We rent arc welding robots to steel fabricators. Units change hands often, get rough handling and run two shifts. We want a new six-axis arc welding robot arm with its own stand.

1. Volume: 400 a year.
2. Payload 6 kg at the tool flange, torch included, its centre of mass up to 100 mm ahead of the flange and 50 mm off its axis. Reach 1,437 mm from first axis to wrist centre.
3. Speed at least 200°/s on the three main axes, 375°/s on the next two, 550°/s on the last. Repeatability ±0.1 mm.
4. It welds with 1.2 mm wire at 250 A without a break, or 350 A half the time. Between elbow and wrist the torch cable must not catch on the work.
5. Our cabinets supply 200 V three-phase for motors of 3,400 W in all, and 24 V. Their leads end in a size 16 B power plug, a 19-pin M23 plug, a 50-70 welding plug and a 6 × 4 mm gas hose. All plug in at the arm's foot.
6. Arm at most 200 kg; with stand, 750 kg.
7. The stand covers at most 1.1 m square and may be bolted down. The arm's foot is 950 mm above the floor, to suit our tables. These stand along two neighbouring sides, so the arm's middle position faces the corner between them. It turns at least 150° each way.
8. Arms swap between stands: four M16 bolts on a 300 mm square, two 10 mm dowels 220 mm apart.
9. A main axis that overruns at full speed must not crack the structure. A torch that hits something must give way. Both are put right on site.
10. Without power the axes hold still and remember their positions.
11. It lives among spatter and grinding dust.
12. The stand should say "welding" from across a hall, without added panels.

The maker is a machine builder with its own machining, sheet metal, welding and assembly, and regular suppliers of castings, mouldings, gears, drives and electronics.

---

**What each joint has to hold up**

Reach comes first. Stretched out, it is the shoulder's offset, the lower arm, and the line from elbow to wrist centre: 160 + 540 + √(190² + 713²) = 1,438 mm. The flange sits 100 mm beyond the wrist centre, so the payload's centre can be 200 mm out.

I estimate the links at 13 kg for the lower arm, 21 for the elbow with its wire feeder, 9 for the forearm and 3 for the wrist. Held out level, J2 carries 9.81 × (13 × 0.27 + 21 × 0.60 + 9 × 1.00 + 3 × 1.32 + 6 × 1.48) = about 370 N m. J3 carries about 130 N m by the same sum. J5 carries 6 × 9.81 × 0.206 = 12 N m of payload and a little over 1 N m of wrist. J4 needs about 16 N m, because the forearm's own weight lies beside its axis.

Against that, a 1,300 W motor gives J2 6.2 × 102 × 0.8 = 506 N m. A 750 W motor gives J3 2.39 × 107.7 × 0.8 = 206 N m. J4 gets 21 N m from 150 W, J5 gets 15 and J6 10 from 100 W each. J5 has the least to spare. J1 lifts nothing but swings some 50 kg m² at full stretch. Its peak of 1,168 N m brings that to 200°/s in 3.5 × 50 / 1,168 = 0.15 s, with the motor's own inertia left out.

J1 to J3 take the knocks, so they get cycloidal reducers, rated at 490, 600 and 245 N m. J4 to J6 get strain wave units, which are lighter and come with large bores. In all six the reducer's own bearing carries the joint.

A forked lower arm would need a second bearing at each end and would shut the cables in. I use one cheek on the robot's right, and let the elbow bring the forearm back over the middle. The cheek is a cast box about 153 × 47 mm with 7 mm walls. J2's full 1,500 N m puts 1,500,000 / 87,000 = 17 MPa into it.

**Leaving the middle of the joints free**

A motor on the J1 axis would push the cables outside, where they would have to wrap through 340°. So the J1 motor stands 90 mm behind the axis and drives a hollow reducer through 29 and 91 teeth. Three trunks rise through a 42 mm passage and twist over about 400 mm, untwisted at mid-travel. Apart from branches to the J1 and J2 motors, they leave on the right and loop past shoulder and elbow in clips; the gas hose leaves them at the lower arm and swings free to the feeder.

J4 is nested. Its reducer has a 55 mm bore, in which a steel shaft turns with the forearm. Acetal bushes narrow that to 48 mm, and a 32 mm aluminium tube inside parts the torch cable from the wrist motors' leads. The cable is 23 mm thick and its plug 28, so the plug passes the tube's 29 mm bore and a worn cable is changed without opening J4. The J4 motor lies to the left and drives by belt.

The easy place for the J6 motor is in the wrist, but an 88 mm motor there lies across the cable's way or sticks out of a 120 mm wrist. Both wrist motors therefore sit in the forearm, a single beam on the right that leaves the cable open on the left. One belt turns J5. The other turns a shaft through J5's hollow reducer, then a mitre pair and a 25:56 gear pair. At J6's 629°/s these shafts run at 105 × 30 × 56/25 = 7,050 rpm, so the mitre gears are spiral and the pair helical.

The torch cable ends in a rotary coupling deep in the wrist, which gives it a longer arc to bend on. A flexible link leads on to the pull drive, so that the collision mount can tilt by 10° and trip its switch.

**A square platform under a turned arm**

The platform is square to the tables and the arm faces its corner, so the two squares differ by 45°. On a column that narrows to 345 mm without turning, the arm's bolts, 212 mm from the centre, would point at the column's flats, 172 mm out, and hold in the plate alone. A column turned from the floor up would reach 300 mm at its corners and need a larger foot plate. So I twist it: 465 mm square at the foot, 345 at the top, turned by 45° over 782 mm. Its upper corners are filled, and the M16 threads run through 18 mm of plate and 12 mm into the shell.

The twist also answers the wish for a stand that says "welding". The wall carries 52 ridges like stacked weld beads. Depositing it as real weld metal would suit the idea, but at about 90 kg and some 4 kg an hour each shell takes over 20 hours of arc time, and we need 400. It is cast in steel, with the wall growing from 8 to 14 mm over the ridges so that it freezes toward risers on the upper rim.

Floor friction holds about 650 × 9.81 × 0.3 × 0.5 = 960 N m, less than J1's peak. So four M16 anchors go through the side beams, with their nuts reached from the open ends.

**Crashes**

At 225°/s, J1 brings ½ × 50 × 3.9² = 380 J to its stop, and its motor's inertia adds to that. I let 20 mm steel pins in polyurethane sleeves bend on J1 and J2 and be renewed; J3 has a 16 mm pin. Base and turret are ductile iron, which yields before it cracks. The castings further out are aluminium A356, for weight.

J1's pin yields at about 1,000 N m, so 380 J bend it by 0.38 rad, or 22°. Its tip then stands 58 × sin 22° = 22 mm aside, and with its sleeve cut off it needs 10 + 22 + 8 = 40 mm to come out.

**Making 400**

The large bodies are sand cast, with stock on the machined faces. Plates, sheet brackets and combs are laser cut, the thick deck by plasma. Round parts are turned, and all gears but the bought mitre pair and those in the reducers are hobbed and case-hardened. The J4 motor's hood is moulded in PC-ABS; its open edges lean 3° so that the mould shuts along them. At most pinned joints a diamond pin or a dowel in a slot only clocks what a pilot or another dowel has centred, so the piece need not meet a second round fit. The forearm's root is an exception: it has a round dowel beside its pilot.

**Wiring, assembly, service**

The cabinets' four connections sit on one panel behind the base, with service loops long enough to wire it while it is off. A board beside it feeds the encoders' turn counters from a lithium cell. Every axis motor has a spring-applied brake.

The turret is built up with its J1 and J2 drives and set on the base; the cable tube follows from below. Then come lower arm, elbow, and the forearm with its wrist, built on a bench. Feeder, torch and harnesses follow, then panel and covers. The wrist belts come off under the forearm cover.

**Against the list**

- Volume: castings, laser work and one mould suit 400 a year.
- Two shifts and rough handling: the life of reducers, belts and bearings has to be worked out before release; handling is to be tested.
- Payload: met on rated torque at the other five joints, by the estimated weights. J5 has only about a tenth left, and bending the torch cable takes some of that, so it is to be tested. Reach: met, 1,438 mm.
- Speed: met, 225, 425 and 629°/s. Repeatability: to be tested.
- Current: the arm's ropes carry 250 / 50 = 5 A/mm², and 350 A half the time heats them no more on average (350 × √0.5 = 247 A); heating is to be tested. The contact tip is for 1.2 mm wire. The torch cable runs inside J4 and the wrist, but between them it lies open on the forearm's left, held by a hoop; whether it catches there is to be tested.
- Supply: met, 3,400 W, and all four connections are at the foot.
- Mass: met by estimate, 170 kg and 650 kg.
- Stand: met, 1.0 m square, foot at 950 mm, ±170°. Arms swap on the given bolts and dowels.
- Overrun: the blow is to be tested, once the stress that J2's and J3's stops put into the aluminium is worked out. Repair on site is missed for J1: the base's deck lies 7 mm under its stop pin, so the turret has to come off before the pin can be drawn. Before release the deck must get a covered opening, at least 40 mm wide for the bent pin, through which it is drawn from below with the arm unbolted. The opening's place, cover and seal, and the extra width for the motor's inertia, have to be worked out; the model still lacks it. J1's and J2's pins are bonded into blind holes and J3's is pressed into one; drawing them on site is to be tested.
- Torch collision: to be tested; a bent neck comes out on site after two screws in the nose.
- Power loss: brakes and cell are there; the brakes' hold and the cell's life are to be tested.
- Spatter and dust: seals, sleeves and covers are there; to be tested.
- Looks: the ridges answer it; you judge.

Some weak spots stay open. At J5's ends the torch cable bends on an estimated 88 mm, just short of four diameters, and tighter where it touches its guide, so it is a wear part; the guide must get a wider curve before release. The conduits flex tightly at the ends of J2 and J3, and the gas hose twists more than is usual at J1's ends; both need longer runs if a flexing test wears them out. J6's helical flanks stay as hobbed and hardened, and must be ground if they run loud or wear. The power and signal looms run in one piece from base to wrist motors, so a damaged one is a long job; whether you want plugs at the elbow is still to be asked.

design.py (build123d, millimetres) builds the pieces and their assembly, and ends with product, the parts list, where each made piece names the folder of its shop programs. Part 1 of 5:

FILE: design.py
"""Six-axis arc welding robot, 6 kg at 1437 mm, with a through-arm torch, on a twisted steel pedestal."""

import itertools
import math
from collections import namedtuple
from functools import cache

from build123d import *


# ---------------------------------------------------------------- axes
FOOT_LEVEL = 950  # the robot's foot above the floor
BASE_TURN = -45  # the base's front, from +x
SHOULDER_HEIGHT, SHOULDER_OFFSET = 410, 160
ARM_LENGTH, ELBOW_OFFSET, FOREARM_LENGTH, FLANGE_DISTANCE = 540, 190, 713, 100
POSE = {"J1": -45, "J2": -32, "J3": 31, "J4": -8, "J5": 44, "J6": 11}  # from: arm upright, forearm level, wrist straight
TRAVEL = {"J1": (-170, 170), "J2": (-90, 155), "J3": (-180, 85), "J4": (-190, 190), "J5": (-110, 130), "J6": (-400, 400)}

# Each link has its origin on its own axis, x forward, y to the robot's left.
STAND = Location()
BASE = Pos(0, 0, FOOT_LEVEL) * Rot(0, 0, BASE_TURN)
TURRET = BASE * Rot(0, 0, POSE["J1"])
ARM = TURRET * Pos(SHOULDER_OFFSET, 0, SHOULDER_HEIGHT) * Rot(0, POSE["J2"], 0)
ELBOW = ARM * Pos(0, 0, ARM_LENGTH) * Rot(0, POSE["J3"], 0)
FOREARM = ELBOW * Pos(0, 0, ELBOW_OFFSET) * Rot(POSE["J4"], 0, 0)
WRIST = FOREARM * Pos(FOREARM_LENGTH, 0, 0) * Rot(0, POSE["J5"], 0)
TOOL = WRIST * Rot(POSE["J6"], 0, 0)

# ---------------------------------------------------------------- features
X, Y, Z = Vector(1, 0, 0), Vector(0, 1, 0), Vector(0, 0, 1)
CUT, KEEP = Mode.SUBTRACT, Mode.INTERSECT
STOCK = 3  # cast on where a face is machined
LEAD_IN = 0.5
EDGE_BREAK = 0.5  # on cut edges that a hand meets
DRILL_POINT = 140
LARGEST_BORED, MIDDLE_OF_H7 = 100, 0.02  # larger seats are finish-milled to H7, and gauged
BOND = 0.03  # play for retaining compound
HUB = "hub"
PITCH = {3: 0.5, 4: 0.7, 5: 0.8, 6: 1, 8: 1.25, 10: 1.5, 12: 1.75, 16: 2}
CLEARANCE = {3: 3.4, 4: 4.5, 5: 5.5, 6: 6.6, 8: 9, 10: 11, 16: 18}
CAP_HEAD = {3: (5.5, 2.5), 4: (7, 3), 5: (8.5, 4), 6: (10, 5), 8: (13, 6), 10: (16, 8), 16: (24, 14)}  # ISO 4762: head, key
M10_NUT = (10, 16, 8.4)  # ISO 4032: size, flats, height

# way points out of the metal. A Seat is a round recess or face with its floor at "at", over a cored hole; a Flat is a square one.
Holes = namedtuple("Holes", "way points d depth kind sink", defaults=("drilled", None))
Seat = namedtuple("Seat", "way at d height cored fit", defaults=(0, False))
Flat = namedtuple("Flat", "way at length width height")
Slot = namedtuple("Slot", "way at along width travel depth")  # for a dowel that only clocks its piece
Groove = namedtuple("Groove", "way at d width depth", defaults=(2.5, 1.55))  # in a face, for an O-ring of cord 2


def on(way, x=0, y=0, z=0):
    """The plane through a point that looks along an axis."""
    return Plane((x, y, z), x_dir=Y if way.X else X, z_dir=way)


def spots(plane, places):
    return [plane.from_local_coords(p) for p in places]


def ring(plane, pcd, count, start=0):
    return spots(plane, [Vector(pcd / 2, 0).rotate(Axis.Z, start + 360 * k / count) for k in range(count)])


def grid(plane, us, vs):
    return spots(plane, [(u, v) for u in us for v in vs])


def tapped(way, points, size, depth, sink=None):
    return Holes(way, [Vector(p) for p in points], size, depth, "tapped", sink)


def passing(way, points, size, depth, sink=None):
    return Holes(way, [Vector(p) for p in points], CLEARANCE[size], depth, "drilled", sink)


def reamed(way, points, d, depth):
    return Holes(way, [Vector(p) for p in points], d, depth, "reamed")


def dowel_slot(way, at, pilot, d, depth):
    """It points at the pilot or dowel that centres the piece, and takes up the scatter of their distance."""
    return Slot(way, Vector(at), (Vector(at) - Vector(pilot)).normalized(), d + MIDDLE_OF_H7, 1, depth)


def hole_and_slot(way, points, d, depth):
    return [reamed(way, points[:1], d, depth), dowel_slot(way, points[1], points[0], d, depth)]


def zero_hole(way, at, depth):
    """A setting pin passes through both links of a main axis at its zero."""
    return reamed(way, [at], 4, depth)


def zero_mark(way, at):
    """Two of these stand in line at a wrist axis's zero, and tell which turn of the motor it lies in."""
    return Holes(way, [Vector(at)], 3, 1)


def seat_for(spigot):
    return spigot if spigot <= LARGEST_BORED else spigot + MIDDLE_OF_H7


def tap_drill(holes):
    """Diameter and depth of the hole under a thread."""
    return holes.d - PITCH[holes.d], holes.depth + 3 * PITCH[holes.d]


def seen_from(plane, holes):
    """Where another piece's holes lie on a plate."""
    return [tuple(plane.to_local_coords(p))[:2] for p in holes.points]


def spun(outside, inside=(), plane=Plane.XY):
    """A body of revolution from its outer and inner contour, each as (diameter, height) from the bottom up."""
    inside = inside or [(0, outside[0][1]), (0, outside[-1][1])]
    section = Wire.make_polygon([(d / 2, 0, h) for d, h in dict.fromkeys([*outside, *inside[::-1]])])
    return plane.location * Solid.revolve(Face(section), 360, Axis.Z)


def shaft(start, *steps, edge=LEAD_IN):
    """A stepped contour from (diameter, to height), with a lead-in on each edge that stands out."""
    points = []
    for k, (d, end) in enumerate(steps):
        lead = [d and (not 0 <= j < len(steps) or (d - steps[j][0]) / edge > 2) for j in (k - 1, k + 1)]
        points += [(d - 2 * edge, start), (d, start + abs(edge))] if lead[0] else [(d, start)]
        points += [(d, end - abs(edge)), (d - 2 * edge, end)] if lead[1] else [(d, end)]
        start = end
    return points


def bore(start, *steps, edge=LEAD_IN):
    return shaft(start, *steps, edge=-edge)


def rod(plane, d, low, high):
    return Solid.make_cylinder(d / 2, high - low, plane.offset(low))


def turned_groove(d, width, z):
    return spun(*[[(size, z - width / 2), (size, z + width / 2)] for size in (d + 6, d)])


def block(xs, ys, zs):
    return Solid.make_box(xs[1] - xs[0], ys[1] - ys[0], zs[1] - zs[0], Plane((xs[0], ys[0], zs[0])))


def oblong(us, vs, r):
    return [(us[0], vs[0], r), (us[1], vs[0], r), (us[1], vs[1], r), (us[0], vs[1], r)]


def square(side, r):
    return oblong((-side / 2, side / 2), (-side / 2, side / 2), r)


def outline(corners, inset=0):
    """Lines and arcs, counter-clockwise through rounded corners (u, v, radius) and round hubs (u, v, radius, HUB)."""
    points = [Vector(c[:2]) for c in corners]
    radii = [c[2] if HUB in c else 0 for c in corners]
    normals, arcs = [], []
    for a, b, ra, rb in zip(points, points[1:] + points[:1], radii, radii[1:] + radii[:1]):
        normals.append((b - a).normalized().rotate(Axis.Z, -math.degrees(math.acos((ra - rb) / (b - a).length))))
    for corner, centre, before, after in zip(corners, points, normals[-1:] + normals[:-1], normals):
        r = corner[2]
        if HUB not in corner:
            r = math.copysign(r, before.cross(after).Z)
            centre -= (before + after) * (r / (1 + before.dot(after)))
        arcs.append(Edge.make_tangent_arc(centre + before * (r - inset), Z.cross(before), centre + after * (r - inset)))
    return Wire([e for a, b in zip(arcs, arcs[1:] + arcs[:1]) for e in (a, Edge.make_line(a @ 1, b @ 0))])


def slab(plane, corners, low, high, inset=(0, 0), rounds=(0, 0)):
    """An outline drawn out from one height to another; inset gives it draft, rounds its two rims."""
    wires = [plane.offset(h).location * outline(corners, i) for h, i in zip((low, high), inset)]
    solid = Solid.extrude(Face(wires[0]), plane.z_dir * (high - low)) if inset[0] == inset[1] else Solid.make_loft(wires, True)
    for end, r in zip((0, -1), rounds):
        if r:
            solid = solid.fillet(r, solid.faces().sort_by(Axis(plane.origin, plane.z_dir))[end].edges())
    return solid


def hole_shape(holes):
    d, depth = tap_drill(holes) if holes.kind == "tapped" else (holes.d - 0.2, holes.depth + 1) if holes.kind == "reamed" else holes[2:4]
    wide, sunk = holes.sink or (holes.d, 0)
    point = d / 2 / math.tan(math.radians(DRILL_POINT / 2))
    mouth = [(holes.d, -sunk), (wide, -sunk), (wide, STOCK)] if holes.sink else [(holes.d, 0)]
    return spun([(0, -depth - point), (d, -depth), (d, -holes.depth), (holes.d, -holes.depth), *mouth])


def machined(*features):
    """The metal that seats, flats, slots, grooves and holes take away."""
    cuts = []
    for f in features:
        if isinstance(f, Holes):
            cuts += [on(f.way, *p).location * hole_shape(f) for p in f.points]
        elif isinstance(f, Flat):
            cuts.append(slab(on(f.way, *f.at), oblong((-f.length / 2, f.length / 2), (-f.width / 2, f.width / 2), 10), 0, f.height))
        elif isinstance(f, Slot):
            ends = [(end * f.travel / 2, 0, f.width / 2, HUB) for end in (-1, 1)]
            cuts.append(slab(Plane(f.at, x_dir=f.along, z_dir=f.way), ends, -f.depth, 0))
        elif isinstance(f, Groove):
            cuts.append(spun(*[[(d, -f.depth), (d, 0)] for d in (f.d + f.width, f.d - f.width)], plane=on(f.way, *f.at)))
        else:
            mouth = [(f.d, f.height - LEAD_IN), (f.d + 2 * LEAD_IN, f.height)] if f.fit else [(f.d, f.height)]
            cuts.append(spun([(f.d, 0), *mouth], plane=on(f.way, *f.at)))
    return cuts


def plain_holes(*patterns):
    """The holes of a bought unit."""
    return [rod(on(h.way, *p), h.d, -h.depth, 0) for h in patterns for p in h.points]


def flank(module, teeth, r, backlash, helix=0):
    """Half the angle of a 20 degree involute tooth at radius r."""
    slant = math.cos(math.radians(helix))
    pressure = math.atan(math.tan(math.radians(20)) / slant)
    roll = math.acos(min(module / slant * teeth / 2 * math.cos(pressure) / r, 1))
    return math.degrees((math.pi / 2 - backlash / module) / teeth + math.tan(pressure) - pressure - math.tan(roll) + roll)


def gear_radius(module, teeth, helix=0):
    return module * teeth / 2 / math.cos(math.radians(helix))


def gear_face(module, teeth, helix=0):
    pitch = gear_radius(module, teeth, helix)
    root, tip = pitch - 1.25 * module, pitch + 1.05 * module
    side = [(r, flank(module, teeth, r, BACKLASH, helix)) for r in (root + 0.35 * module, pitch, tip)]
    side.insert(0, (root, side[0][1] + math.degrees(0.25 * module / root)))
    rows = [[Vector(r, 0).rotate(Axis.Z, 360 * k / teeth + way * a) for way in (-1, 1) for r, a in side[::-way]] for k in range(teeth)]
    edges = []
    for p, following in zip(rows, rows[1:] + rows[:1]):
        edges += [Edge.make_line(*p[:2]), Edge.make_three_point_arc(*p[1:4]), Edge.make_line(*p[3:5])]
        edges += [Edge.make_three_point_arc(*p[4:7]), Edge.make_line(*p[6:]), Edge.make_line(p[7], following[0])]
    return Face(Wire(edges))


def helical_teeth(module, teeth, helix, low, high):
    """Right-handed if the helix is positive, with a tooth on +x at the lower end."""
    twist = math.degrees((high - low) * math.tan(math.radians(helix)) / gear_radius(module, teeth, helix))
    return Solid.extrude_linear_with_rotation(Pos(0, 0, low) * gear_face(module, teeth, helix), (0, 0, low), Z * (high - low), twist)


BACKLASH = 0.06
Belt = namedtuple("Belt", "pitch width length driver driven cord back")  # cord: pitch line over the pulley's rim
HTD_GAP = {5: (1.6, 2.16, 6, 0.5), 3: (0.95, 1.25, 12, 0.3)}  # ISO 13050 H, by pitch: root radius, depth, flank angle, tip radius
HTD_TOOTH = [(0.36, 0), (0.29, 0.2), (0.21, 0.32), (0.11, 0.39)]  # half a belt tooth in pitches: width, height
Teeth = namedtuple("Teeth", "way top belt count depth")


def pitch_radius(belt, teeth):
    return belt.pitch * teeth / (2 * math.pi)


def rim_diameter(belt, teeth):
    return round(2 * (pitch_radius(belt, teeth) - belt.cord), 2)


def belt_span(belt):
    r1, r2 = pitch_radius(belt, belt.driven), pitch_radius(belt, belt.driver)
    straight = belt.length - math.pi * (r1 + r2)
    return (straight + math.sqrt(straight**2 - 8 * (r1 - r2) ** 2)) / 4


def pulley_outline(belt, teeth):
    """Round roots, flared flanks and rounded tips, with a gap on +x."""
    (root, depth, flare, tip), rim = HTD_GAP[belt.pitch], rim_diameter(belt, teeth) / 2
    mouth = root / math.cos(math.radians(flare)) + (depth - root) * math.tan(math.radians(flare))
    lip = math.sqrt(rim**2 - mouth**2)
    gap = [(lip, -mouth, tip), (rim - depth + root, 0, -root, HUB), (lip, mouth, tip)]
    return outline([(*tuple(Vector(u, v).rotate(Axis.Z, 360 * k / teeth))[:2], *rest) for k in range(teeth) for u, v, *rest in gap])


def tooth_gaps(t):
    waste = Face(Wire.make_circle(rim_diameter(t.belt, t.count) / 2 + 2), [pulley_outline(t.belt, t.count)])
    return Solid.extrude(Pos(0, 0, t.top) * waste, -Z * t.depth)


def angle_section(plane, foot, leg, thickness, width):
    """Sheet bent square, inner radius one thickness: the foot along x, the leg along z, the heel on the plane's y axis."""
    t = thickness
    section = Face(Wire.make_polygon([(x, -width / 2, z) for x, z in [(0, 0), (foot, 0), (foot, t), (t, t), (t, leg), (0, leg)]]))
    for corner, r in ((t, t), (0, 2 * t)):
        section = section.fillet_2d(r, [section.vertices().sort_by_distance((corner, -width / 2, corner))[0]])
    return plane.location * Solid.extrude(section, Y * width)


# ---------------------------------------------------------------- stand
BEAM, BEAM_WALL, BEAM_CORNER = 100, 10, 12  # square tube
SIDE_BEAM_X, SIDE_BEAM_LENGTH, CROSS_BEAM_Y = 440, 880, 385
CROSS_BEAM_LENGTH = 2 * SIDE_BEAM_X - BEAM
# The frame is bolted to the floor by four M16 anchors, whose nuts are reached through the beams' open ends
FLOOR_HOLES = passing(Y, [(0, BEAM / 2, end * (SIDE_BEAM_LENGTH / 2 - 30)) for end in (-1, 1)], 16, BEAM_WALL + 2)
DECK, DECK_THICKNESS = 1000, 30
DECK_PLATE = square(DECK, 4)
DECK_LEVEL = BEAM + DECK_THICKNESS
PLATE, PAD_SEAT = 20, 18  # the seats of the robot's four pads are milled level after welding
FOOT_PLATE = oblong((-300, 300), (-280, 280), 20)
TOP_PLATE = square(360, 10)
ANCHOR_SQUARE, PAD_SQUARE = (-150, 150), (-130, 130)
SHELL_HEIGHT = FOOT_LEVEL - DECK_LEVEL - PLATE - PAD_SEAT
SHELL_SIDES, SHELL_CORNERS, SHELL_TWIST = (465, 345), (70, 45), 45
SHELL_WALL, SHELL_TAPER = 8, 6  # the wall thickens toward the feeder head on the upper rim
SHELL_BOSS = 35  # at the top the inner corners' radius grows by this, so that the robot's bolts go on into solid steel
BEADS, BEAD_HEIGHT = 52, 1.2
DECK_HOLES = tapped(Z, grid(on(Z, z=DECK_THICKNESS), (-275, 275), (-245, 245)), 16, DECK_THICKNESS + 4)
# The faces between robot, pedestal and deck stay bare, and bond the stand to the base; a thread in the deck's edge takes the site's earth
DECK_EARTH_HOLE = tapped(-Y, [(35 - DECK / 2, -DECK / 2, 10)], 8, 16)
PAD_SEATS = [Flat(Z, p, 86, 86, PLATE - PAD_SEAT) for p in grid(on(Z, z=PAD_SEAT), PAD_SQUARE, PAD_SQUARE)]
ANCHOR_THREAD = 30  # tapped through plate and shell in one, after welding
TOP_PLATE_HOLES = tapped(Z, grid(on(Z, z=PAD_SEAT), ANCHOR_SQUARE, ANCHOR_SQUARE), 16, ANCHOR_THREAD)
SHELL_TOP = Plane.XY.offset(SHELL_HEIGHT).rotated((0, 0, SHELL_TWIST))
SHELL_HOLES = tapped(Z, grid(SHELL_TOP, ANCHOR_SQUARE, ANCHOR_SQUARE), 16, ANCHOR_THREAD - PAD_SEAT)
FOOT_DOWELS = [(140, -110), (140, 110)]
TOP_PLATE_DOWELS = reamed(Z, spots(on(Z, z=PAD_SEAT), FOOT_DOWELS), 10, PLATE + 2)
PLATE_VENT = 120


def rims(part):
    """The edges of a plate's two faces, or of a tube's two ends."""
    levels = part.edges().group_by(Axis.Z)
    return levels[0] + levels[-1]


def beam_section():
    return Face(outline(square(BEAM, BEAM_CORNER)), [outline(square(BEAM, BEAM_CORNER), BEAM_WALL)])


def make_side_beam():
    with BuildPart() as beam:
        extrude(beam_section(), SIDE_BEAM_LENGTH / 2, both=True)
        chamfer(rims(beam), EDGE_BREAK)
        add(machined(FLOOR_HOLES), mode=CUT)
    return beam.part


def make_cross_beam():
    with BuildPart() as beam:
        extrude(beam_section(), CROSS_BEAM_LENGTH / 2, both=True)
    return beam.part


def make_deck():
    with BuildPart() as deck:
        with BuildSketch():
            add(Face(outline(DECK_PLATE)))
        extrude(amount=DECK_THICKNESS)
        chamfer(rims(deck), EDGE_BREAK)
        add(machined(DECK_HOLES, DECK_EARTH_HOLE), mode=CUT)
    return deck.part


def make_foot_plate():
    with BuildPart() as plate:
        with BuildSketch():
            add(Face(outline(FOOT_PLATE)))
        extrude(amount=PLATE)
        chamfer(rims(plate), EDGE_BREAK)
        Hole(PLATE_VENT / 2)
        with Locations(seen_from(Plane.XY, DECK_HOLES)):
            Hole(CLEARANCE[16] / 2)
    return plate.part


def make_top_plate():
    with BuildPart() as plate:
        with BuildSketch():
            add(Face(outline(TOP_PLATE)))
            Circle(PLATE_VENT / 2, mode=CUT)
        extrude(amount=PLATE)
        chamfer(rims(plate), EDGE_BREAK)
        add(machined(*PAD_SEATS, TOP_PLATE_HOLES, TOP_PLATE_DOWELS), mode=CUT)
    return plate.part


def shell_section(share, inset, boss=0):
    """The pedestal's corners run straight from the lower square to the upper, turned one."""
    side = Vector(SHELL_SIDES[0], 0) * (1 - share) + Vector(SHELL_SIDES[1], 0).rotate(Axis.Z, SHELL_TWIST) * share
    corner = SHELL_CORNERS[0] * (1 - share) + SHELL_CORNERS[1] * share + boss * share**4
    return Location((0, 0, SHELL_HEIGHT * share), math.degrees(math.atan2(side.Y, side.X))) * outline(square(side.length, corner), inset)


def shell_casting():
    with BuildPart() as shell:
        add(Solid.make_loft([shell_section(k / (2 * BEADS), 0 if k % 2 else BEAD_HEIGHT) for k in range(2 * BEADS + 1)], True))
        add(Solid.make_loft([shell_section(k / 4, SHELL_WALL + SHELL_TAPER * k / 4, SHELL_BOSS) for k in range(5)]), mode=CUT)
    return shell.part


def make_pedestal_shell():
    with BuildPart() as shell:
        add(shell_casting())
        add(machined(SHELL_HOLES), mode=CUT)
    return shell.part


# ---------------------------------------------------------------- bought drives
# Servo motors: flange face on z = 0, shaft toward -z, sockets toward +x. Insides
Servo = namedtuple("Servo", "frame flange body cap length pilot pcd screw shaft stub key watts torque top_rpm grams")
J1_SERVO = Servo(110, 12, 115, 84, 160, 95, 130, 8, 19, 40, 6, 1000, 4.77, 4000, 5900)
J2_SERVO = Servo(120, 12, 122, 84, 168, 110, 145, 8, 22, 40, 6, 1300, 6.2, 4000, 7600)
J3_SERVO = Servo(80, 8, 88, 68, 122, 70, 90, 5, 16, 35, 5, 750, 2.39, 6000, 3100)
J4_SERVO = Servo(60, 7.5, 66, 54, 86, 50, 70, 4, 11, 30, 0, 150, 0.48, 6000, 1100)
WRIST_SERVO = Servo(40, 6, 70, 37, 88, 30, 46, 3, 8, 25, 0, 100, 0.32, 6000, 620)
AIR_GAP = 0.4


def servo_sockets(s):
    """Mouth and way of the power socket and of the encoder socket."""
    if s.key:
        return [(Vector(s.frame / 2 + 14, 0, s.body - 18), X), (Vector(s.frame / 2 + 14, 0, s.length - 15), X)]
    return [(Vector(s.frame / 2 + 6, y, s.body - 10), -Z) for y in (-7, 7)]


def servo_rooms(s):
    """Diameter of the stator's bore, and the heights at which stack and brake begin."""
    return s.frame / 2, s.flange + 4, s.body - s.frame / 4


def shaft_end_hole(s):
    return tapped(-Z, [(0, 0, -s.stub)], 6, 12)


def servo_stator(s):
    stack, first, brake = servo_rooms(s)
    with BuildPart() as stator:
        add(slab(Plane.XY, square(s.frame, s.frame / 12), 0, s.body, rounds=(0, s.frame / 40)))
        add(spun(shaft(-3, (s.pilot, 1))))
        with BuildSketch(Plane.XY.offset(s.flange)):  # corners relieved for the screws
            with PolarLocations(s.pcd / 2 + s.frame / 2 - s.screw - 1, 4, 45):
                RectangleRounded(s.frame, s.frame / 3, s.frame / 10)
        extrude(amount=s.body, mode=CUT)
        with BuildSketch(Plane.XY.offset(first)):  # ribs along the stack
            with PolarLocations(s.frame / 2, 4), GridLocations(0, s.frame / 8, 1, 3):
                Rectangle(s.frame / 20, s.frame / 12)
        extrude(amount=brake - first - 6, mode=CUT)
        if s.key:
            mouth = on(X, *servo_sockets(s)[0][0])
            add([slab(mouth, square(28, 3), -16, -10), rod(mouth, 17, -10, 0)])
        else:
            add(block((s.frame / 2 - 1, s.frame / 2 + 11), (-13, 13), (s.body - 10, s.body - 2)))
        add([rod(Plane.XY, s.shaft + 1.06, -3, first), rod(Plane.XY, stack, first, brake), rod(Plane.XY, 0.7 * s.frame, brake, s.body)], mode=CUT)
        add(plain_holes(passing(-Z, ring(Plane.XY, s.pcd, 4, 45), s.screw, s.flange)), mode=CUT)
    return stator.part


def servo_rotor(s):
    stack, first, brake = servo_rooms(s)
    with BuildPart() as rotor:
        add(spun(shaft(-s.stub, (s.shaft - 0.01, -3), (s.shaft + 1, first + 0.1), (stack - 2 * AIR_GAP, brake - 0.1), (s.shaft - 2, s.body + 6))))
        if s.key:  # DIN 6885 key and tapped end, as supplied
            add(block((0, s.shaft / 2 + 0.4 * s.key), (-s.key / 2, s.key / 2), (2 - s.stub, 24 - s.stub)))
            add(plain_holes(shaft_end_hole(s)), mode=CUT)
        else:  # flat for a set screw
            add(block((s.shaft / 2 - 0.5, s.shaft), (-s.shaft, s.shaft), (-s.stub, -5)), mode=CUT)
    return rotor.part


def servo_brake(s):
    brake = servo_rooms(s)[2]
    with BuildPart() as coil:
        add(spun(shaft(brake, (0.6 * s.frame, brake + 4), (0.7 * s.frame, s.body)), bore(brake, (s.shaft - 1.9, s.body))))
    return coil.part


def servo_encoder(s):
    with BuildPart() as cap:
        add(rod(Plane.XY, s.cap, s.body, s.length))
        fillet(cap.edges().sort_by(Axis.Z)[-1], s.cap / 16)
        if s.key:
            add(slab(Plane.XY, oblong((0, s.frame / 2 + 6), (-19, 19), 4), s.length - 30, s.length - 1, rounds=(2, 2)))
            add(rod(on(X, *servo_sockets(s)[1][0]), 12, -10, 0))
        add([rod(Plane.XY, s.shaft - 1, s.body, s.body + 7), rod(Plane.XY, 0.7 * s.cap, s.length - 0.5, s.length)], mode=CUT)
    return cap.part


def servo_holes(s, plane, depth):
    return tapped(plane.z_dir, ring(plane, s.pcd, 4, 45), s.screw, depth)


# Reducers: the case's flange seats on z = 0, its spigot below, the output above. Sizes
Bolts = namedtuple("Bolts", "pcd count size")
Reducer = namedtuple("Reducer", "od flange case_bolts spigot depth nose height output output_bolts output_bore shaft bore hub hub_end hub_bolts")
J1_GEAR = Reducer(222, 24, Bolts(204, 8, 8), 182, 21, 182, 47, 150, Bolts(118, 9, 10), 52, 72, 53, 96, 27, Bolts(80, 6, 5))
J2_GEAR = Reducer(183, 20, Bolts(167, 12, 8), 150, 24, 150, 42, 128, Bolts(96, 9, 10), 36, 35, 22, 0, 0, None)
J3_GEAR = Reducer(133, 17, Bolts(120, 12, 6), 106, 20, 106, 38, 90, Bolts(66, 9, 8), 31, 30, 16, 0, 0, None)
J4_GEAR = Reducer(113, 12, Bolts(102, 8, 5), 90, 22, 104, 30, 84, Bolts(72, 8, 5), 60, 66, 55.1, 88, 30, Bolts(82, 6, 3))
J5_GEAR = Reducer(95, 8, Bolts(84, 12, 3), 74, 25.5, 74, 19, 62, Bolts(46, 8, 4), 24, 26, 21, 34, 32.5, Bolts(27.5, 6, 3))
J6_GEAR = Reducer(93, 8, Bolts(84, 8, 3), 72, 14, 76, 30, 66, Bolts(56, 8, 4), 46, 48, 41, 56, 16, Bolts(49, 6, 3))
O_RING, O_RING_DEPTH = 2, 6  # cord; groove's place under the flange
O_RING_GROOVE = (2.8, 1.6)  # on a spigot: width, depth
CARRIER_FLOOR, INPUT_GEAR_END = 2, 20
Diamond = namedtuple("Diamond", "d length land shank shank_length")
CARRIER_DOWEL, TORCH_DOWEL = Diamond(8, 10, 1.6, 6, 9), Diamond(6, 7, 1, 4, 6)  # DIN 6321 C, head g6 and shank n6
MIDDLE_OF_G6, MIDDLE_OF_N6 = -0.01, 0.012


def bolt_ring(plane, bolts):
    return ring(plane, bolts.pcd, bolts.count, 180 / bolts.count)


def case_holes(g, plane):
    """Threads for a reducer's flange, in the housing that it seats on."""
    return tapped(plane.z_dir, bolt_ring(plane, g.case_bolts), g.case_bolts.size, 2 * g.case_bolts.size + 3)


def output_holes(g, plane=Plane.XY):
    return tapped(plane.z_dir, ring(plane.offset(g.height), *g.output_bolts[:2]), g.output_bolts.size, 2 * g.output_bolts.size)


def carrier_dowel(g, plane=Plane.XY):
    """In the link that a cycloidal reducer's carrier is screwed to, between two screws."""
    return reamed(-plane.z_dir, ring(plane.offset(g.height), g.output - 16, 1, 180 / g.output_bolts.count), CARRIER_DOWEL.shank, CARRIER_DOWEL.shank_length + 1)


def pin_socket(plane, pin):
    """The hole in a bought unit that takes a diamond pin's head."""
    return rod(plane, pin.d + 0.02, 0, pin.length + 1)


def input_holes(g, plane=Plane.XY):
    return tapped(-plane.z_dir, ring(plane.offset(-g.hub_end), *g.hub_bolts[:2]), g.hub_bolts.size, g.hub_bolts.size + 3)


J4_CASE_HOLES = tapped(-Z, bolt_ring(Plane.XY, J4_GEAR.case_bolts), J4_GEAR.case_bolts.size, J4_GEAR.flange)


def hub_top(g):
    return g.hub_bolts.size + 4 - g.hub_end


def reducer_case(g, holes=None, o_ring=False):
    with BuildPart() as case:
        add(spun(shaft(-g.depth, (g.spigot - 0.02, 0), (g.od, g.flange), (g.nose, g.height - (11 if o_ring else 4)))))
        add([rod(Plane.XY, g.shaft + 0.1, -g.depth, g.height), rod(Plane.XY, g.output + 0.1, CARRIER_FLOOR, g.height)], mode=CUT)
        if g.hub:
            add(rod(Plane.XY, g.hub + 1, -g.hub_end, hub_top(g) + 0.1), mode=CUT)
        if o_ring:
            add(turned_groove(g.spigot - 2 * O_RING_GROOVE[1], O_RING_GROOVE[0], -O_RING_DEPTH), mode=CUT)
        add(plain_holes(holes or passing(-Z, bolt_ring(Plane.XY, g.case_bolts), g.case_bolts.size, g.flange)), mode=CUT)
    return case.part


def reducer_output(g, cranks=0):
    with BuildPart() as carrier:
        low = CARRIER_FLOOR + 0.1
        add(spun(shaft(low, (g.output - 0.02, g.height)), bore(low, (g.shaft + 0.1, g.height - 10), (g.output_bore, g.height))))
        for p in ring(Plane.XY, (g.output + g.shaft) / 2, cranks, 60):  # seats of the crankshafts
            add(rod(on(Z, *p), (g.output - g.shaft) / 3, low, g.height - 24), mode=CUT)
        if cranks:
            add(pin_socket(on(-Z, *carrier_dowel(g).points[0]), CARRIER_DOWEL), mode=CUT)
        add(plain_holes(output_holes(g)), mode=CUT)
    return carrier.part


def reducer_input(g, pilot=0):
    """A hollow input shaft with a hub for a wheel or pulley."""
    with BuildPart() as tube:
        add(spun(shaft(-g.hub_end, (g.hub - 0.02, hub_top(g)), (g.shaft, g.height - 10.1))))
        if pilot:
            add(spun(shaft(-g.hub_end - 3, (pilot - 0.02, 1 - g.hub_end), edge=0.3)))
        add([rod(Plane.XY, g.bore, -g.hub_end - 3, g.height), *plain_holes(input_holes(g))], mode=CUT)
    return tube.part


def input_gear(g, s):
    """The cycloidal reducer's pinion, keyed on the motor's shaft and screwed to its end; in the motor's coordinates."""
    with BuildPart() as gear:
        add(spun(shaft(-s.stub - 6, (g.shaft, -5))))
        extrude(Plane.XY.offset(-s.stub - 6) * gear_face(1.25, 18), INPUT_GEAR_END - 6, dir=-Z)
        add(rod(Plane.XY, CLEARANCE[6], -s.stub - INPUT_GEAR_END, 0), mode=CUT)
        add([rod(Plane.XY, s.shaft, -s.stub, 0), block((0, s.shaft / 2 + 0.45 * s.key), (-s.key / 2, s.key / 2), (-s.stub, 0))], mode=CUT)
    return gear.part


PULLEY_HUB, PULLEY_FLANGE, PINNED_HUB, SCREWED_HUB = 7, 1, 14, 20


def pulley_length(belt):
    return PULLEY_HUB + belt.width + 1 + 2 * PULLEY_FLANGE


def flanged_pulley(belt, teeth, hole, pinned=False):
    rim, top = rim_diameter(belt, teeth), pulley_length(belt)
    with BuildPart() as pulley:
        extrude(Pos(0, 0, PULLEY_HUB) * Face(pulley_outline(belt, teeth)), top - PULLEY_HUB, dir=Z)
        add([rod(Plane.XY, round(rim) + 4, z, z + PULLEY_FLANGE) for z in (PULLEY_HUB, top - PULLEY_FLANGE)])
        add(rod(Plane.XY, PINNED_HUB if pinned else SCREWED_HUB, 0, PULLEY_HUB))
        add(rod(Plane.XY, hole, 0, top), mode=CUT)
        add(rod(on(X, z=PULLEY_HUB / 2), *((CROSS_PIN, -rim, rim) if pinned else (4, 0, rim))), mode=CUT)
    return pulley.part


def timing_belt(belt, turn):
    """Round the driven pulley at the origin, which has a gap at this turn, and the motor's on +x."""
    r = pitch_radius(belt, belt.driven)
    pulleys = [(0, 0, r, HUB), (belt_span(belt), 0, pitch_radius(belt, belt.driver), HUB)]
    cord, teeth = outline(pulleys), belt.length // belt.pitch
    start = cord.param_at_point((-r, 0, 0)) + r * math.radians(turn) / belt.length
    places = [((start + (k + way * along) / teeth) % 1, deep) for k in range(teeth) for way in (-1, 1) for along, deep in HTD_TOOTH[::-way]]
    inside = [cord @ u + Z.cross(cord % u) * (belt.cord + deep * belt.pitch) for u, deep in places]
    with BuildPart() as loop:
        extrude(Pos(0, 0, -belt.width / 2) * Face(outline(pulleys, -belt.back), [Wire.make_polygon(inside)]), belt.width, dir=Z)
    return loop.part


# ---------------------------------------------------------------- standard parts
@cache
def cap_screw(size, length):
    head, key = CAP_HEAD[size]
    with BuildPart() as screw:
        add(spun(shaft(-length, (size, 0), (head, size), edge=size / 10)))
        with BuildSketch(Plane.XY.offset(size)):
            RegularPolygon(key / 2, 6, major_radius=False)
        extrude(amount=-0.55 * size, mode=CUT)
    return screw.part


@cache
def set_screw(size, length, dog=0):
    with BuildPart() as screw:
        add(spun(shaft(-length, *([(dog, size / 2 - length)] if dog else []), (size, 0), edge=0.3 if dog else size / 10)))
        with BuildSketch():
            RegularPolygon(size / 4, 6, major_radius=False)
        extrude(amount=-size / 2, mode=CUT)
    return screw.part


@cache
def sleeve(inner, outer, length, start=0):
    """Washers, spacers, pins, studs, pads and the rings of bearings."""
    with BuildPart() as part:
        add(spun(shaft(start, (outer, start + length), edge=0.2), [(inner, start), (inner, start + length)]))
    return part.part


@cache
def slit_sleeve(inner, outer, length, slit, start=0):
    """Spring pins and snap rings."""
    with BuildPart() as part:
        add(sleeve(inner, outer, length, start))
        add(block((0, outer), (-slit / 2, slit / 2), (start, start + length)), mode=CUT)
    return part.part


@cache
def diamond_pin(p):
    """The round shank is pressed in below z = 0. The head bears on two lands along y and leaves room along x, so it only clocks its piece."""
    r, land, waist = p.d / 2, p.land / 2, 0.4 * p.d
    with BuildPart() as pin:
        add(spun(shaft(-p.shank_length, (p.shank + MIDDLE_OF_N6, 0), (p.d + MIDDLE_OF_G6, p.length))))
        with BuildSketch():
            Circle(p.d)
            Polygon((waist, 0), (land, r), (-land, r), (-waist, 0), (-land, -r), (land, -r), align=None, mode=CUT)
        extrude(amount=p.length, mode=CUT)
    return pin.part


@cache
def hexagon_nut(size, flats, height):
    with BuildPart() as nut:
        with BuildSketch():
            RegularPolygon(flats / 2, 6, major_radius=False)
            Circle(size / 2, mode=CUT)
        extrude(amount=height)
    return nut.part


def shaft_seal(inner, outer, width):
    with BuildPart() as seal:
        add(spun(shaft(0, (outer, width)), [(inner + 3, 0), (inner, width - 2.5), (inner, width - 2), (inner + 2, width)]))
        add(spun([(outer - 4, 2), (outer - 4, width)], [(inner + 6, 2), (inner + 6, width)]), mode=CUT)
    return seal.part


@cache
def o_ring(d):
    with BuildPart() as seal:
        Torus(d / 2, O_RING / 2)
    return seal.part


def spigot_ring(spigot):
    return o_ring(spigot - O_RING_GROOVE[1])


def face_ring(link, groove):
    return link * on(groove.way, *groove.at).offset(-groove.depth / 2).location * o_ring(groove.d)


# End stops meet their castings 1 to 5 degrees past the travel. At full speed the pin's free shank bends, takes the energy, and is renewed;
# base and turret are of ductile iron, which bears that blow.
STOP_PAD = (16, 24, 20)  # polyurethane
STOP_PIN, STOP_SEAT, STOP_SHANK = 20, 35, 38
STOP_PIN_SHAPE = shaft(-STOP_SEAT, (STOP_PIN - BOND, STOP_SHANK), (STOP_PAD[0] - BOND, STOP_SHANK + STOP_PAD[2]), edge=1)


def stop_seat(mouth):
    return Seat(mouth.z_dir, mouth.offset(-STOP_SEAT).origin, STOP_PIN, STOP_SEAT, 0, True)


@cache
def make_stop_pin():
    with BuildPart() as pin:
        add(spun(STOP_PIN_SHAPE))
    return pin.part


CLIP_WIDTH, CLIP_BAND, CLIP_TAB = 15, 2, 1.6
TIE_HOLES, TIE_FINGERS, TIE_REACH = (-43, 43), (-22, 0, 22), 13


def tie_holes(plane):
    return tapped(plane.z_dir, grid(plane, TIE_HOLES, [0]), 5, 11, sink=(20, 0))


def clip_reach(d):
    return d / 2 + 9


@cache
def p_clip(d):
    """Its screw at the origin, the cable along y beside it."""
    with BuildPart() as clip:
        with BuildSketch(Plane.XZ):
            with Locations((clip_reach(d), d / 2 + CLIP_BAND)):
                Circle(d / 2 + CLIP_BAND)
                Circle(d / 2, mode=CUT)
        extrude(amount=CLIP_WIDTH / 2, both=True)
        add(slab(Plane.XY, oblong((-7, clip_reach(d) + 2), (-7, 7), 4), 0, CLIP_TAB))
        Hole(CLEARANCE[6] / 2)
    return clip.part


# ---------------------------------------------------------------- base and J1
FOOT, FOOT_PAD, FOOT_UNDER, FOOT_TOP = 340, 78, 8, 26
DRUM, DRUM_TOP, DRUM_WALL = (322, 315), 182, 7
BASE_DECK = (89, 103)
CARRIER_LEVEL, TUBE_LEVEL, TUBE_SEAT, BASE_TIE_LEVEL = 105, 85, 50, 27
BOX = oblong((-258, -166), (-154, 154), 12)
BOX_TOP, DUCT_TOP, PANEL_X = 145, 133, -252
WINDOW_Z, PANEL_WINDOW, BATTERY_WINDOW = (28, 125), (-132, 25), (55, 132)
J1_STOP_RADIUS, J1_LUG_TOP, J1_ZERO_RADIUS = 134, 130, 164
J1_CARRIER_GROOVE = Groove(Z, (0, 0, CARRIER_LEVEL), 82)
J1_SEAT = on(-Z, z=CARRIER_LEVEL + J1_GEAR.height)
PANEL_FACE = Plane((PANEL_X, 0, 0), x_dir=-Y, z_dir=-X)
PANEL_HOLES = tapped(-X, [(PANEL_X, y, z) for y in (-140, -54, 32) for z in (20, 133)], 4, 8)
BATTERY_COVER_HOLES = tapped(-X, [(PANEL_X, y, z) for y in (48, 140) for z in (20, 133)], 4, 8)
TUBE_HOLES = tapped(-Z, ring(on(Z, z=TUBE_LEVEL), 64, 4, 45), 4, 9)
BASE_TIE = Plane((-124, 0, BASE_TIE_LEVEL), x_dir=-Y, z_dir=-Z)
BASE_TIE_HOLES = tie_holes(BASE_TIE)
BASE_COMB_LEVEL, BASE_COMB_X = 57, 108
BASE_COMB_HOLES = tapped(-Z, [(BASE_COMB_X + x, 17, BASE_COMB_LEVEL) for x in (-12, 12)], 5, 11, sink=(20, 0))
BOX_BACK = -175
BASE_EARTH_HOLE = tapped(-X, [(BOX_BACK - 14, -112, 106)], 5, 11, sink=(16, 0))  # on a bare spot face behind the panel
ANCHOR_HOLES = passing(Z, grid(on(Z, z=FOOT_TOP), ANCHOR_SQUARE, ANCHOR_SQUARE), 16, FOOT_TOP + 4, sink=(32, 0))
LIFTING_HOLES = tapped(Z, grid(on(Z, z=FOOT_TOP + 2), (-110, 110), ANCHOR_SQUARE), 10, 19)  # for eye bolts DIN 580
BASE_FIXTURE_HOLES = passing(Z, grid(on(Z, z=FOOT_TOP + 2), (-74, 74), (-158, 158)), 8, FOOT_TOP)  # they hold the casting on the mill
J1_DOWEL = carrier_dowel(J1_GEAR, J1_SEAT)
BASE_CUTS = [
    *[Flat(-Z, (x, y, 0), 90, 90, STOCK) for x in PAD_SQUARE for y in PAD_SQUARE],
    Seat(-Z, (0, 0, TUBE_LEVEL), 160, STOCK, 40),
    TUBE_HOLES,
    BASE_TIE_HOLES,
    BASE_COMB_HOLES,
    BASE_EARTH_HOLE,
    *hole_and_slot(-Z, spots(Plane.XY, FOOT_DOWELS), 10, 14),
    Seat(Z, (0, 0, CARRIER_LEVEL), seat_for(J1_GEAR.output), 5, 40, True),
    J1_CARRIER_GROOVE,
    J1_DOWEL,
    zero_hole(Z, (-J1_ZERO_RADIUS, 0, DRUM_TOP), 10),
    Seat(Z, (0, 0, TUBE_LEVEL - 1), TUBE_SEAT, CARRIER_LEVEL - TUBE_LEVEL + 1, 40, True),
    passing(Z, output_holes(J1_GEAR, J1_SEAT).points, 10, CARRIER_LEVEL - TUBE_LEVEL + 1),
    Flat(-Z, (FOOT / 2 + 10.5, 0, 19), 22, 90, 12),  # where the gate was
]
CONNECTOR_FACE = Flat(-X, (PANEL_X, 0, 76), 320, 150, 6)


def base_skin():
    with BuildPart() as skin:
        add(slab(Plane.XY, square(FOOT, 20), FOOT_UNDER, FOOT_TOP + 2, (0, 0.5), (0, 2)))
        for p in grid(Plane.XY, PAD_SQUARE, PAD_SQUARE):
            add(slab(on(Z, *p), square(FOOT_PAD, 19), -STOCK, FOOT_UNDER, (0.5, 0)))
        add(spun([(DRUM[0] + 9, FOOT_TOP), (DRUM[0], FOOT_TOP + 7), (DRUM[1], DRUM_TOP)]))
        add(slab(Plane.XY, BOX, FOOT_UNDER, BOX_TOP, (0, 2.5), (0, 5)))
        add(slab(Plane.XY, oblong((-200, -120), (-72, 72), 8), FOOT_UNDER, DUCT_TOP, (0, 2.5), (0, 5)))  # cable duct
        add(slab(Plane.XY, oblong((-J1_ZERO_RADIUS - 8, -150), (-9, 9), 4), BOX_TOP - 20, DRUM_TOP, (0, 1)))  # rib for the setting pin
    return skin.part


def base_rooms():
    with BuildPart() as rooms:
        inner = DRUM[1] - 2 * DRUM_WALL
        add(spun([(inner + 5, -20), (inner + 3, BASE_DECK[0] - 5), (inner - 7, BASE_DECK[0])]))
        add(spun([(inner - 10, BASE_DECK[1]), (inner, BASE_DECK[1] + 5), (inner, DRUM_TOP + 20)]))
        add(spun([(146, TUBE_LEVEL - STOCK), (156, BASE_DECK[0]), (176, BASE_DECK[1]), (168, CARRIER_LEVEL + 5)]), mode=CUT)
        add(rod(Plane.XY, 40, 0, DRUM_TOP))
        add(slab(Plane.XY, oblong((-160, 20 - J1_STOP_RADIUS), (-9, 9), 3), BASE_DECK[1] - 1, J1_LUG_TOP), mode=CUT)  # stop lug
        add([spun([(14, -STOCK), (18, BASE_DECK[0] - p.Z)], plane=on(Z, *p)) for p in (*BASE_TIE_HOLES.points, *BASE_COMB_HOLES.points)], mode=CUT)
        add(slab(Plane.XY, oblong((PANEL_X + 14, BOX_BACK), (-144, 144), 6), 16, BOX_TOP - DRUM_WALL, rounds=(4, 4)))
        add(spun([(20, -15), (14, STOCK)], plane=on(-X, *BASE_EARTH_HOLE.points[0])), mode=CUT)  # earth boss
        doorway, duct = [slab(on(X), oblong((-62, 62), (18, top), 8), -190, -136) for top in (82, DUCT_TOP - DRUM_WALL)]
        add([doorway, duct - rod(Plane.XY, DRUM[0], 0, DRUM_TOP)])  # the duct is cored up to its roof
        add([slab(on(X), oblong(ys, WINDOW_Z, 8), PANEL_X - 30, PANEL_X + 20) for ys in (PANEL_WINDOW, BATTERY_WINDOW)])
    return rooms.part


def make_base():
    with BuildPart() as base:
        add(base_skin())
        add(base_rooms(), mode=CUT)
        add(machined(LIFTING_HOLES, BASE_FIXTURE_HOLES, *BASE_CUTS, ANCHOR_HOLES, CONNECTOR_FACE, PANEL_HOLES, BATTERY_COVER_HOLES), mode=CUT)
    return base.part


GASKET, GASKET_SQUEEZED, SHEET, PANEL_SHEET = 1.5, 1.2, 3, 4
PANEL = PANEL_FACE.offset(GASKET_SQUEEZED)
PANEL_Z = (13, 140)
POWER_SOCKET_AT, SIGNAL_SOCKET_AT, WELD_STUD_AT, GAS_INLET_AT = (92, 76), (0, 102), (32, 50), (-6, 50)
POWER_SOCKET_HOLES = tapped(Z, grid(on(Z, *POWER_SOCKET_AT, PANEL_SHEET), (-16, 16), (-51.5, 51.5)), 4, PANEL_SHEET + 2)  # EN 175301-801, size 16 B
SIGNAL_SOCKET_HOLES = tapped(Z, grid(on(Z, *SIGNAL_SOCKET_AT, PANEL_SHEET), (-12, 12), (-12, 12)), 3, PANEL_SHEET + 2)
WELD_SOCKET_HOLES = tapped(Z, grid(on(Z, *WELD_STUD_AT, PANEL_SHEET), (-14, 14), (-14, 14)), 3, PANEL_SHEET + 2)
EARTH_AT, LOCK_WASHER, EARTH_NUT, EARTH_LUG = (42, 105), 1.2, 4.7, 1  # one nut fixes the stud, a second one the lug
EARTH_STACK = [on(-Z, *EARTH_AT).offset(z) for z in (0, LOCK_WASHER + EARTH_NUT + EARTH_LUG)]
BOARD_AT, BOARD_SIZE, BOARD_THICKNESS, STANDOFF = (-93.5, 76.5), (68, 88), 1.6, 10
BOARD_HOLES = [(u, v) for u in (-29, 29) for v in (-39, 39)]
STANDOFF_HOLES = tapped(-Z, spots(on(Z, *BOARD_AT), BOARD_HOLES), 3, PANEL_SHEET + 2)
BOARD = PANEL.location * on(-Z, *BOARD_AT, -STANDOFF).location
CELL_HOLDER_HOLES = [(-23.2, 31), (23.2, 19)]
ENCODER_PLUGS, TRUNK_PLUG = [(u, v) for v in (2, -13) for u in (-19, 0, 19)], (0, -28)
TRUNK_NETS = ["+5V", "GND", *[f"{axis}_{line}" for axis in POSE for line in ("PS", "NPS")], "SCREEN"]


def encoder_nets(axis):
    return ["+5V", "GND", "BAT", "GND", f"{axis}_PS", f"{axis}_NPS", "SCREEN"]


def make_panel_gasket():
    with BuildPart() as gasket:
        with BuildSketch():
            add(Face(outline(oblong((-147, 147), PANEL_Z, 5))))
            add([Face(outline(oblong((-ys[1], -ys[0]), WINDOW_Z, 8))) for ys in (PANEL_WINDOW, BATTERY_WINDOW)], mode=CUT)
            with Locations(seen_from(PANEL, PANEL_HOLES) + seen_from(PANEL, BATTERY_COVER_HOLES)):
                Circle(CLEARANCE[4] / 2, mode=CUT)
        extrude(amount=GASKET)
    return gasket.part


def make_connector_panel():
    with BuildPart() as panel:
        with BuildSketch():
            add(Face(outline(oblong((-39, 147), PANEL_Z, 5))))
            with Locations(seen_from(PANEL, PANEL_HOLES)):
                Circle(CLEARANCE[4] / 2, mode=CUT)
            with Locations(POWER_SOCKET_AT):
                RectangleRounded(35, 82, 2, mode=CUT)
            with Locations(SIGNAL_SOCKET_AT, WELD_STUD_AT):
                Circle(11.5, mode=CUT)
            with Locations(GAS_INLET_AT):
                Circle(5.25, mode=CUT)
            with Locations(EARTH_AT):
                Circle(CLEARANCE[5] / 2, mode=CUT)
        extrude(amount=PANEL_SHEET)
        add(machined(POWER_SOCKET_HOLES, SIGNAL_SOCKET_HOLES, WELD_SOCKET_HOLES), mode=CUT)
    return panel.part


def make_battery_cover():
    with BuildPart() as cover:
        with BuildSketch():
            add(Face(outline(oblong((-147, -41), PANEL_Z, 5))))
            with Locations(seen_from(PANEL, BATTERY_COVER_HOLES)):
                Circle(CLEARANCE[4] / 2, mode=CUT)
        extrude(amount=PANEL_SHEET)
        add(machined(STANDOFF_HOLES), mode=CUT)
    return cover.part


def make_battery_board():
    with BuildPart() as board:
        with BuildSketch():
            Rectangle(*BOARD_SIZE)
            with Locations(BOARD_HOLES):
                Circle(1.6, mode=CUT)
            with Locations(CELL_HOLDER_HOLES):
                Circle(1.3, mode=CUT)
        extrude(amount=BOARD_THICKNESS)
    return board.part


@cache
def make_standoff():
    with BuildPart() as standoff:
        with BuildSketch():
            RegularPolygon(2.75, 6, major_radius=False)
        extrude(amount=STANDOFF)
        add(rod(Plane.XY, 3, -4, 0))
        add(rod(Plane.XY, 3, STANDOFF - 6, STANDOFF), mode=CUT)
    return standoff.part


def socket_flange(holes, at, size):
    flange = slab(Plane.XY, oblong((-size[0] / 2, size[0] / 2), (-size[1] / 2, size[1] / 2), 4), 0, holes.d)
    return flange.cut(*plain_holes(passing(-Z, seen_from(on(Z, *at), holes), holes.d, holes.d)))


def make_power_socket():
    with BuildPart() as socket:
        add(socket_flange(POWER_SOCKET_HOLES, POWER_SOCKET_AT, (43, 113)))
        add(slab(Plane.XY, oblong((-21, 21), (-46.5, 46.5), 5), 3, 28))
        add(slab(Plane.XY, oblong((-17, 17), (-40.5, 40.5), 2), -14, 0))
        add(slab(Plane.XY, oblong((-18, 18), (-43, 43), 3), 14, 28), mode=CUT)
    return socket.part


def make_signal_socket():
    with BuildPart() as socket:
        add(socket_flange(SIGNAL_SOCKET_HOLES, SIGNAL_SOCKET_AT, (32, 32)))
        add(spun(shaft(-12, (22, 1), (23, 22))))
        add(rod(Plane.XY, 19, 10, 22), mode=CUT)
    return socket.part


def make_weld_socket():
    with BuildPart() as socket:
        add(socket_flange(WELD_SOCKET_HOLES, WELD_STUD_AT, (38, 38)))
        add(spun(shaft(-36, (18, -24), (22, 1), (30, 24))))
        add(rod(Plane.XY, 13, 2, 24), mode=CUT)
    return socket.part


def make_gas_inlet():
    with BuildPart() as fitting:
        with BuildSketch():
            RegularPolygon(7, 6, major_radius=False)
        extrude(amount=6)
        add(spun(shaft(-20, (8, -14), (10, 1), (12, 16)), bore(-20, (4, 16))))
    return fitting.part


def tie_comb(corners, holes, fingers=TIE_FINGERS, width=8):
    """A plate whose fingers reach toward -y; their heads keep the cable ties on."""
    with BuildPart() as comb:
        with BuildSketch():
            add(Face(outline(corners)))
            with Locations([(u, -TIE_REACH) for u in fingers]):
                Rectangle(width, 16)
                with Locations((0, -7)):
                    RectangleRounded(width + 6, 5, 2)
            for at in holes:
                with Locations(at):
                    Circle(CLEARANCE[5] / 2, mode=CUT)
        extrude(amount=SHEET)
    return comb.part


@cache
def make_tie_bar():
    return tie_comb(oblong((-49, 49), (-6, 6), 4), [(u, 0) for u in TIE_HOLES])


BASE_COMB_DROP = 20
BASE_COMB = Plane((0, -SHEET / 2, BASE_COMB_LEVEL - BASE_COMB_DROP), x_dir=X, z_dir=Y)  # the three trunks are tied round its finger, under the cable tube

BASE_COMB_OUTLINE = [(-14, -6, 1), (BASE_COMB_X + 20, -6, 0.5), (BASE_COMB_X + 20, 14, 4), (70, 14, 8), (40, 2, 8), (-14, 2, 3)]
BASE_COMB_ANGLE = (BASE_COMB_DROP, 28, SHEET, 40)  # foot, leg, thickness, width


def base_comb_arm():
    return tie_comb(BASE_COMB_OUTLINE, [], [0], 22)


def make_base_comb():
    with BuildPart() as comb:
        add(base_comb_arm())
        add(angle_section(Plane((BASE_COMB_X, -BASE_COMB_DROP, 0), x_dir=Y, z_dir=Z), *BASE_COMB_ANGLE))
        add([rod(on(Y, *BASE_COMB.to_local_coords(p)), CLEARANCE[5], -1, SHEET + 1) for p in BASE_COMB_HOLES.points], mode=CUT)
    return comb.part


MOTOR_LEVEL = 220  # the J1 motor's face
TUBE_ENDS, BUSH_SEAT, BUSH_DEPTH, BUSH_RIM = (-5, MOTOR_LEVEL + 1 - TUBE_LEVEL), 46, 8, 5  # the cables slide on a plastic bush in each mouth
CABLE_TUBE = (
    shaft(TUBE_ENDS[0], (76, 0), (TUBE_SEAT - 0.03, TUBE_ENDS[1]), edge=0.8),
    bore(TUBE_ENDS[0], (BUSH_SEAT, TUBE_ENDS[0] + BUSH_DEPTH), (44, TUBE_ENDS[1] - BUSH_DEPTH), (BUSH_SEAT, TUBE_ENDS[1]), edge=0.3),
)
BARB, BARB_DEPTH, BARB_PLAY = BUSH_SEAT + 0.8, 4, 0.2  # each bush snaps into a recess at the bottom of its seat
BARB_RECESS = (BARB + BARB_PLAY, BARB_DEPTH - BARB_PLAY, BUSH_DEPTH)  # diameter; from, to below the mouth
BUSH_NECK = (BUSH_SEAT - 0.05, BARB_DEPTH, -BARB_DEPTH / 2)  # diameter, width, middle
TUBE_BUSH = (
    [(BUSH_SEAT - 0.5, 0.5 - BUSH_DEPTH), (BARB, -BARB_DEPTH - 1), (BARB, 0), *shaft(0, (TUBE_SEAT - 0.5, BUSH_RIM))],
    [(43.5, 0.5 - BUSH_DEPTH), (42, 3 - BUSH_DEPTH), (42, 1), (43, 3), (45, 4.5), (47, BUSH_RIM)],
)
TUBE_GROOVE = (TUBE_SEAT - 2 * O_RING_GROOVE[1], O_RING_GROOVE[0], 10)  # for its O-ring: diameter, width, middle
CABLE_TUBE_HOLES = passing(-Z, spots(on(Z, z=-5), seen_from(Plane.XY, TUBE_HOLES)), 4, 6)
J1_MODULE, J1_PINION_TEETH, J1_WHEEL_TEETH, J1_FACE = 1.5, 29, 91, 14
J1_MOTOR = Plane((-J1_MODULE * (J1_PINION_TEETH + J1_WHEEL_TEETH) / 2, 0, MOTOR_LEVEL), x_dir=Y, z_dir=Z)
J1_WHEEL_BORE, J1_WHEEL_WEB = 64, 7
J1_WHEEL = shaft(0, (J1_MODULE * (J1_WHEEL_TEETH + 2), J1_FACE)), bore(0, (J1_WHEEL_BORE, J1_WHEEL_WEB), (104, J1_FACE))
J1_WHEEL_HOLES = passing(Z, ring(on(Z, z=J1_WHEEL_WEB), *J1_GEAR.hub_bolts[:2]), 5, J1_WHEEL_WEB + 1)
J1_PINION = shaft(0, (J1_MODULE * (J1_PINION_TEETH + 2), J1_FACE + 1), (36, 28)), bore(0, (J1_SERVO.shaft, 28))
J1_KEYWAY = 12.3  # DIN 6885 for a shaft of 19, from the axis
J1_PINION_HOLE = tapped(X, [(18, 0, 21)], 5, 8)


def make_cable_tube():
    with BuildPart() as tube:
        add(spun(*CABLE_TUBE))
        add(turned_groove(*TUBE_GROOVE), mode=CUT)
        add([rod(on(way, z=z), *BARB_RECESS) for way, z in zip((Z, -Z), TUBE_ENDS)], mode=CUT)
        add(machined(CABLE_TUBE_HOLES), mode=CUT)
    return tube.part


@cache
def make_tube_bush():
    with BuildPart() as bush:
        add(spun(*TUBE_BUSH))
        add(turned_groove(*BUSH_NECK), mode=CUT)
    return bush.part


def make_j1_wheel():
    with BuildPart() as wheel:
        extrude(gear_face(J1_MODULE, J1_WHEEL_TEETH), J1_FACE, dir=Z)
        add(spun(*J1_WHEEL), mode=KEEP)
        add(machined(J1_WHEEL_HOLES), mode=CUT)
    return wheel.part


def make_j1_pinion():
    with BuildPart() as pinion:
        extrude(gear_face(J1_MODULE, J1_PINION_TEETH), 2 * J1_FACE, dir=Z)
        add(spun(*J1_PINION), mode=KEEP)
        add(block((0, J1_KEYWAY), (-J1_SERVO.key / 2, J1_SERVO.key / 2), (0, 2 * J1_FACE)), mode=CUT)
        add(machined(J1_PINION_HOLE), mode=CUT)
    return pinion.part


# ---------------------------------------------------------------- turret and J2
TURRET_DISC, TURRET_FLOOR = 344, (185, 200)
SHOULDER_RING, RING_Y, J2_MOTOR_Y = 102, -74, -4
TUB_TOP, TUB_SIDE, TUB_WALL = 307, 165, 10
TURRET_PROFILE = [(152, 198, 1), (SHOULDER_OFFSET, SHOULDER_HEIGHT, SHOULDER_RING, HUB), (76, TUB_TOP, 4), (-70, TUB_TOP, 12), (-48, 198, 1)]
TUB_FACET = Plane((216, 50, TUB_TOP), z_dir=(0.69, 0.58, -0.42))  # the front left corner leans out
TUB_ROOM = [(200, 141, 56, 57), (380, 247, 38, 148)]  # height, front, the facet's start in y, its end in x
TOWER_BACK = [(-100, 200, 1), (64, 200, 1), (77, 300, 120), (74, 320, 1), (-100, 320, 1)]
SHOULDER = on(-Y, SHOULDER_OFFSET, 0, SHOULDER_HEIGHT)
J2_SEAT = SHOULDER.offset(46)
J2_MOTOR = Plane((SHOULDER_OFFSET, J2_MOTOR_Y, SHOULDER_HEIGHT), x_dir=-X, z_dir=Y)
J2_ENCODER = Plane(J2_MOTOR.origin, x_dir=-Z, z_dir=Y)
J1_SEAL, J2_SEAL, J3_SEAL = (50, 72, 8), (35, 52, 7), (30, 47, 7)  # DIN 3760
CONDUIT, WELD_LINE = 28, 20
TURRET_TIE = Plane((22, 78, 232), x_dir=-X, z_dir=Z)
TRUNK_COMB = on(-Y, 0, J2_MOTOR_Y + SHEET, 448)  # holds the three trunks high on the J1 axis, so that they twist and hardly bend
TRUNK_COMB_OUTLINE = [(-32, -6, 3), (40, -6, 8), (70, -26, 8), (94, -26, 4), (94, 14, 4), (60, 14, 8), (30, 6, 8), (-32, 6, 3)]
TRUNK_COMB_HOLES = tapped(Y, [(86, J2_MOTOR_Y, z) for z in (430, 454)], 5, 11)
CLIP_ROW = (0, 36, 117)  # the screws of three clips side by side
CLIP_PAD = oblong((-7, 124), (-10, 10), 6)
TURRET_CLIPS = on(Z, -60, -128, 236)
POST_HOLE = tapped(Z, [(50, 22, MOTOR_LEVEL)], 10, 15, sink=(28, 0))
SIDE_RIBS, SIDE_RIB_Z, SIDE_FACE = (-25, 45), (226, 303), TUB_SIDE + 6
SIDE_BRACKET_HOLES = tapped(Y, [(x, SIDE_FACE, 293) for x in SIDE_RIBS], 6, 11)
SIDE_TAB_HOLE, SPARE_HOLE = [tapped(Y, [(x, SIDE_FACE, 235)], 6, 11) for x in SIDE_RIBS]
FENDER_HOLE = tapped(-Y, [(96, RING_Y + 1.5, 246)], 10, 17)
J1_STOP = on(-Z, J1_STOP_RADIUS, 0, J1_LUG_TOP + STOP_SHANK)
J2_STOP, J2_STOP_ROOM = on(-Y, SHOULDER_OFFSET - 10, RING_Y + 18, SHOULDER_HEIGHT - 128), 40
J2_ZERO_RADIUS, J3_ZERO_RADIUS = 97, 73
TURRET_FIXTURE_HOLES = passing(-Z, ring(on(Z, z=TURRET_FLOOR[0]), 326, 2, 135), 6, 16)  # they hold the casting on the mill
J1_NIPPLE, J1_DRAIN = [tapped(Z, [(0, y, MOTOR_LEVEL)], 6, 24) for y in (60, -60)]  # grease in and out
J2_NIPPLE, J2_DRAIN = [tapped(Y, [(SHOULDER_OFFSET, J2_MOTOR_Y, SHOULDER_HEIGHT + z)], 6, 15) for z in (69, -69)]
J1_MOTOR_GROOVE = Groove(Z, J1_MOTOR.origin, 101)


def clip_holes(plane, row=CLIP_ROW):
    return tapped(plane.z_dir, grid(plane, row, [0]), 6, 16)


def cycloid_seats(g, seat, seal, s, motor):
    """A ring that takes a cycloidal reducer from the right and its motor from the left."""
    sunk, floor = seat.origin.Y - RING_Y, g.depth + 1
    return [
        Seat(-Y, seat.origin, g.od + 2, sunk + 1, g.spigot - 2 * STOCK),
        Seat(-Y, seat.offset(-floor).origin, seat_for(g.spigot), floor, seal[0], True),
        Seat(-Y, seat.offset(-floor - seal[2]).origin, seal[1], seal[2], seal[0], True),
        Seat(-Y, motor.origin, seal[0] + 6, motor.origin.Y - seat.origin.Y - floor, seal[0]),
        case_holes(g, seat),
        Seat(Y, motor.offset(-4).origin, seat_for(s.pilot), 4, seal[0], True),
        servo_holes(s, motor, 10),
    ]


def cycloid_core(g, seat, seal):
    steps = (seal[0], STOCK - g.depth - 1), (g.spigot - 2 * STOCK, STOCK), (g.od + 2 - 2 * STOCK, 40)
    return spun(shaft(-g.depth - 30, *steps, edge=2), plane=seat)
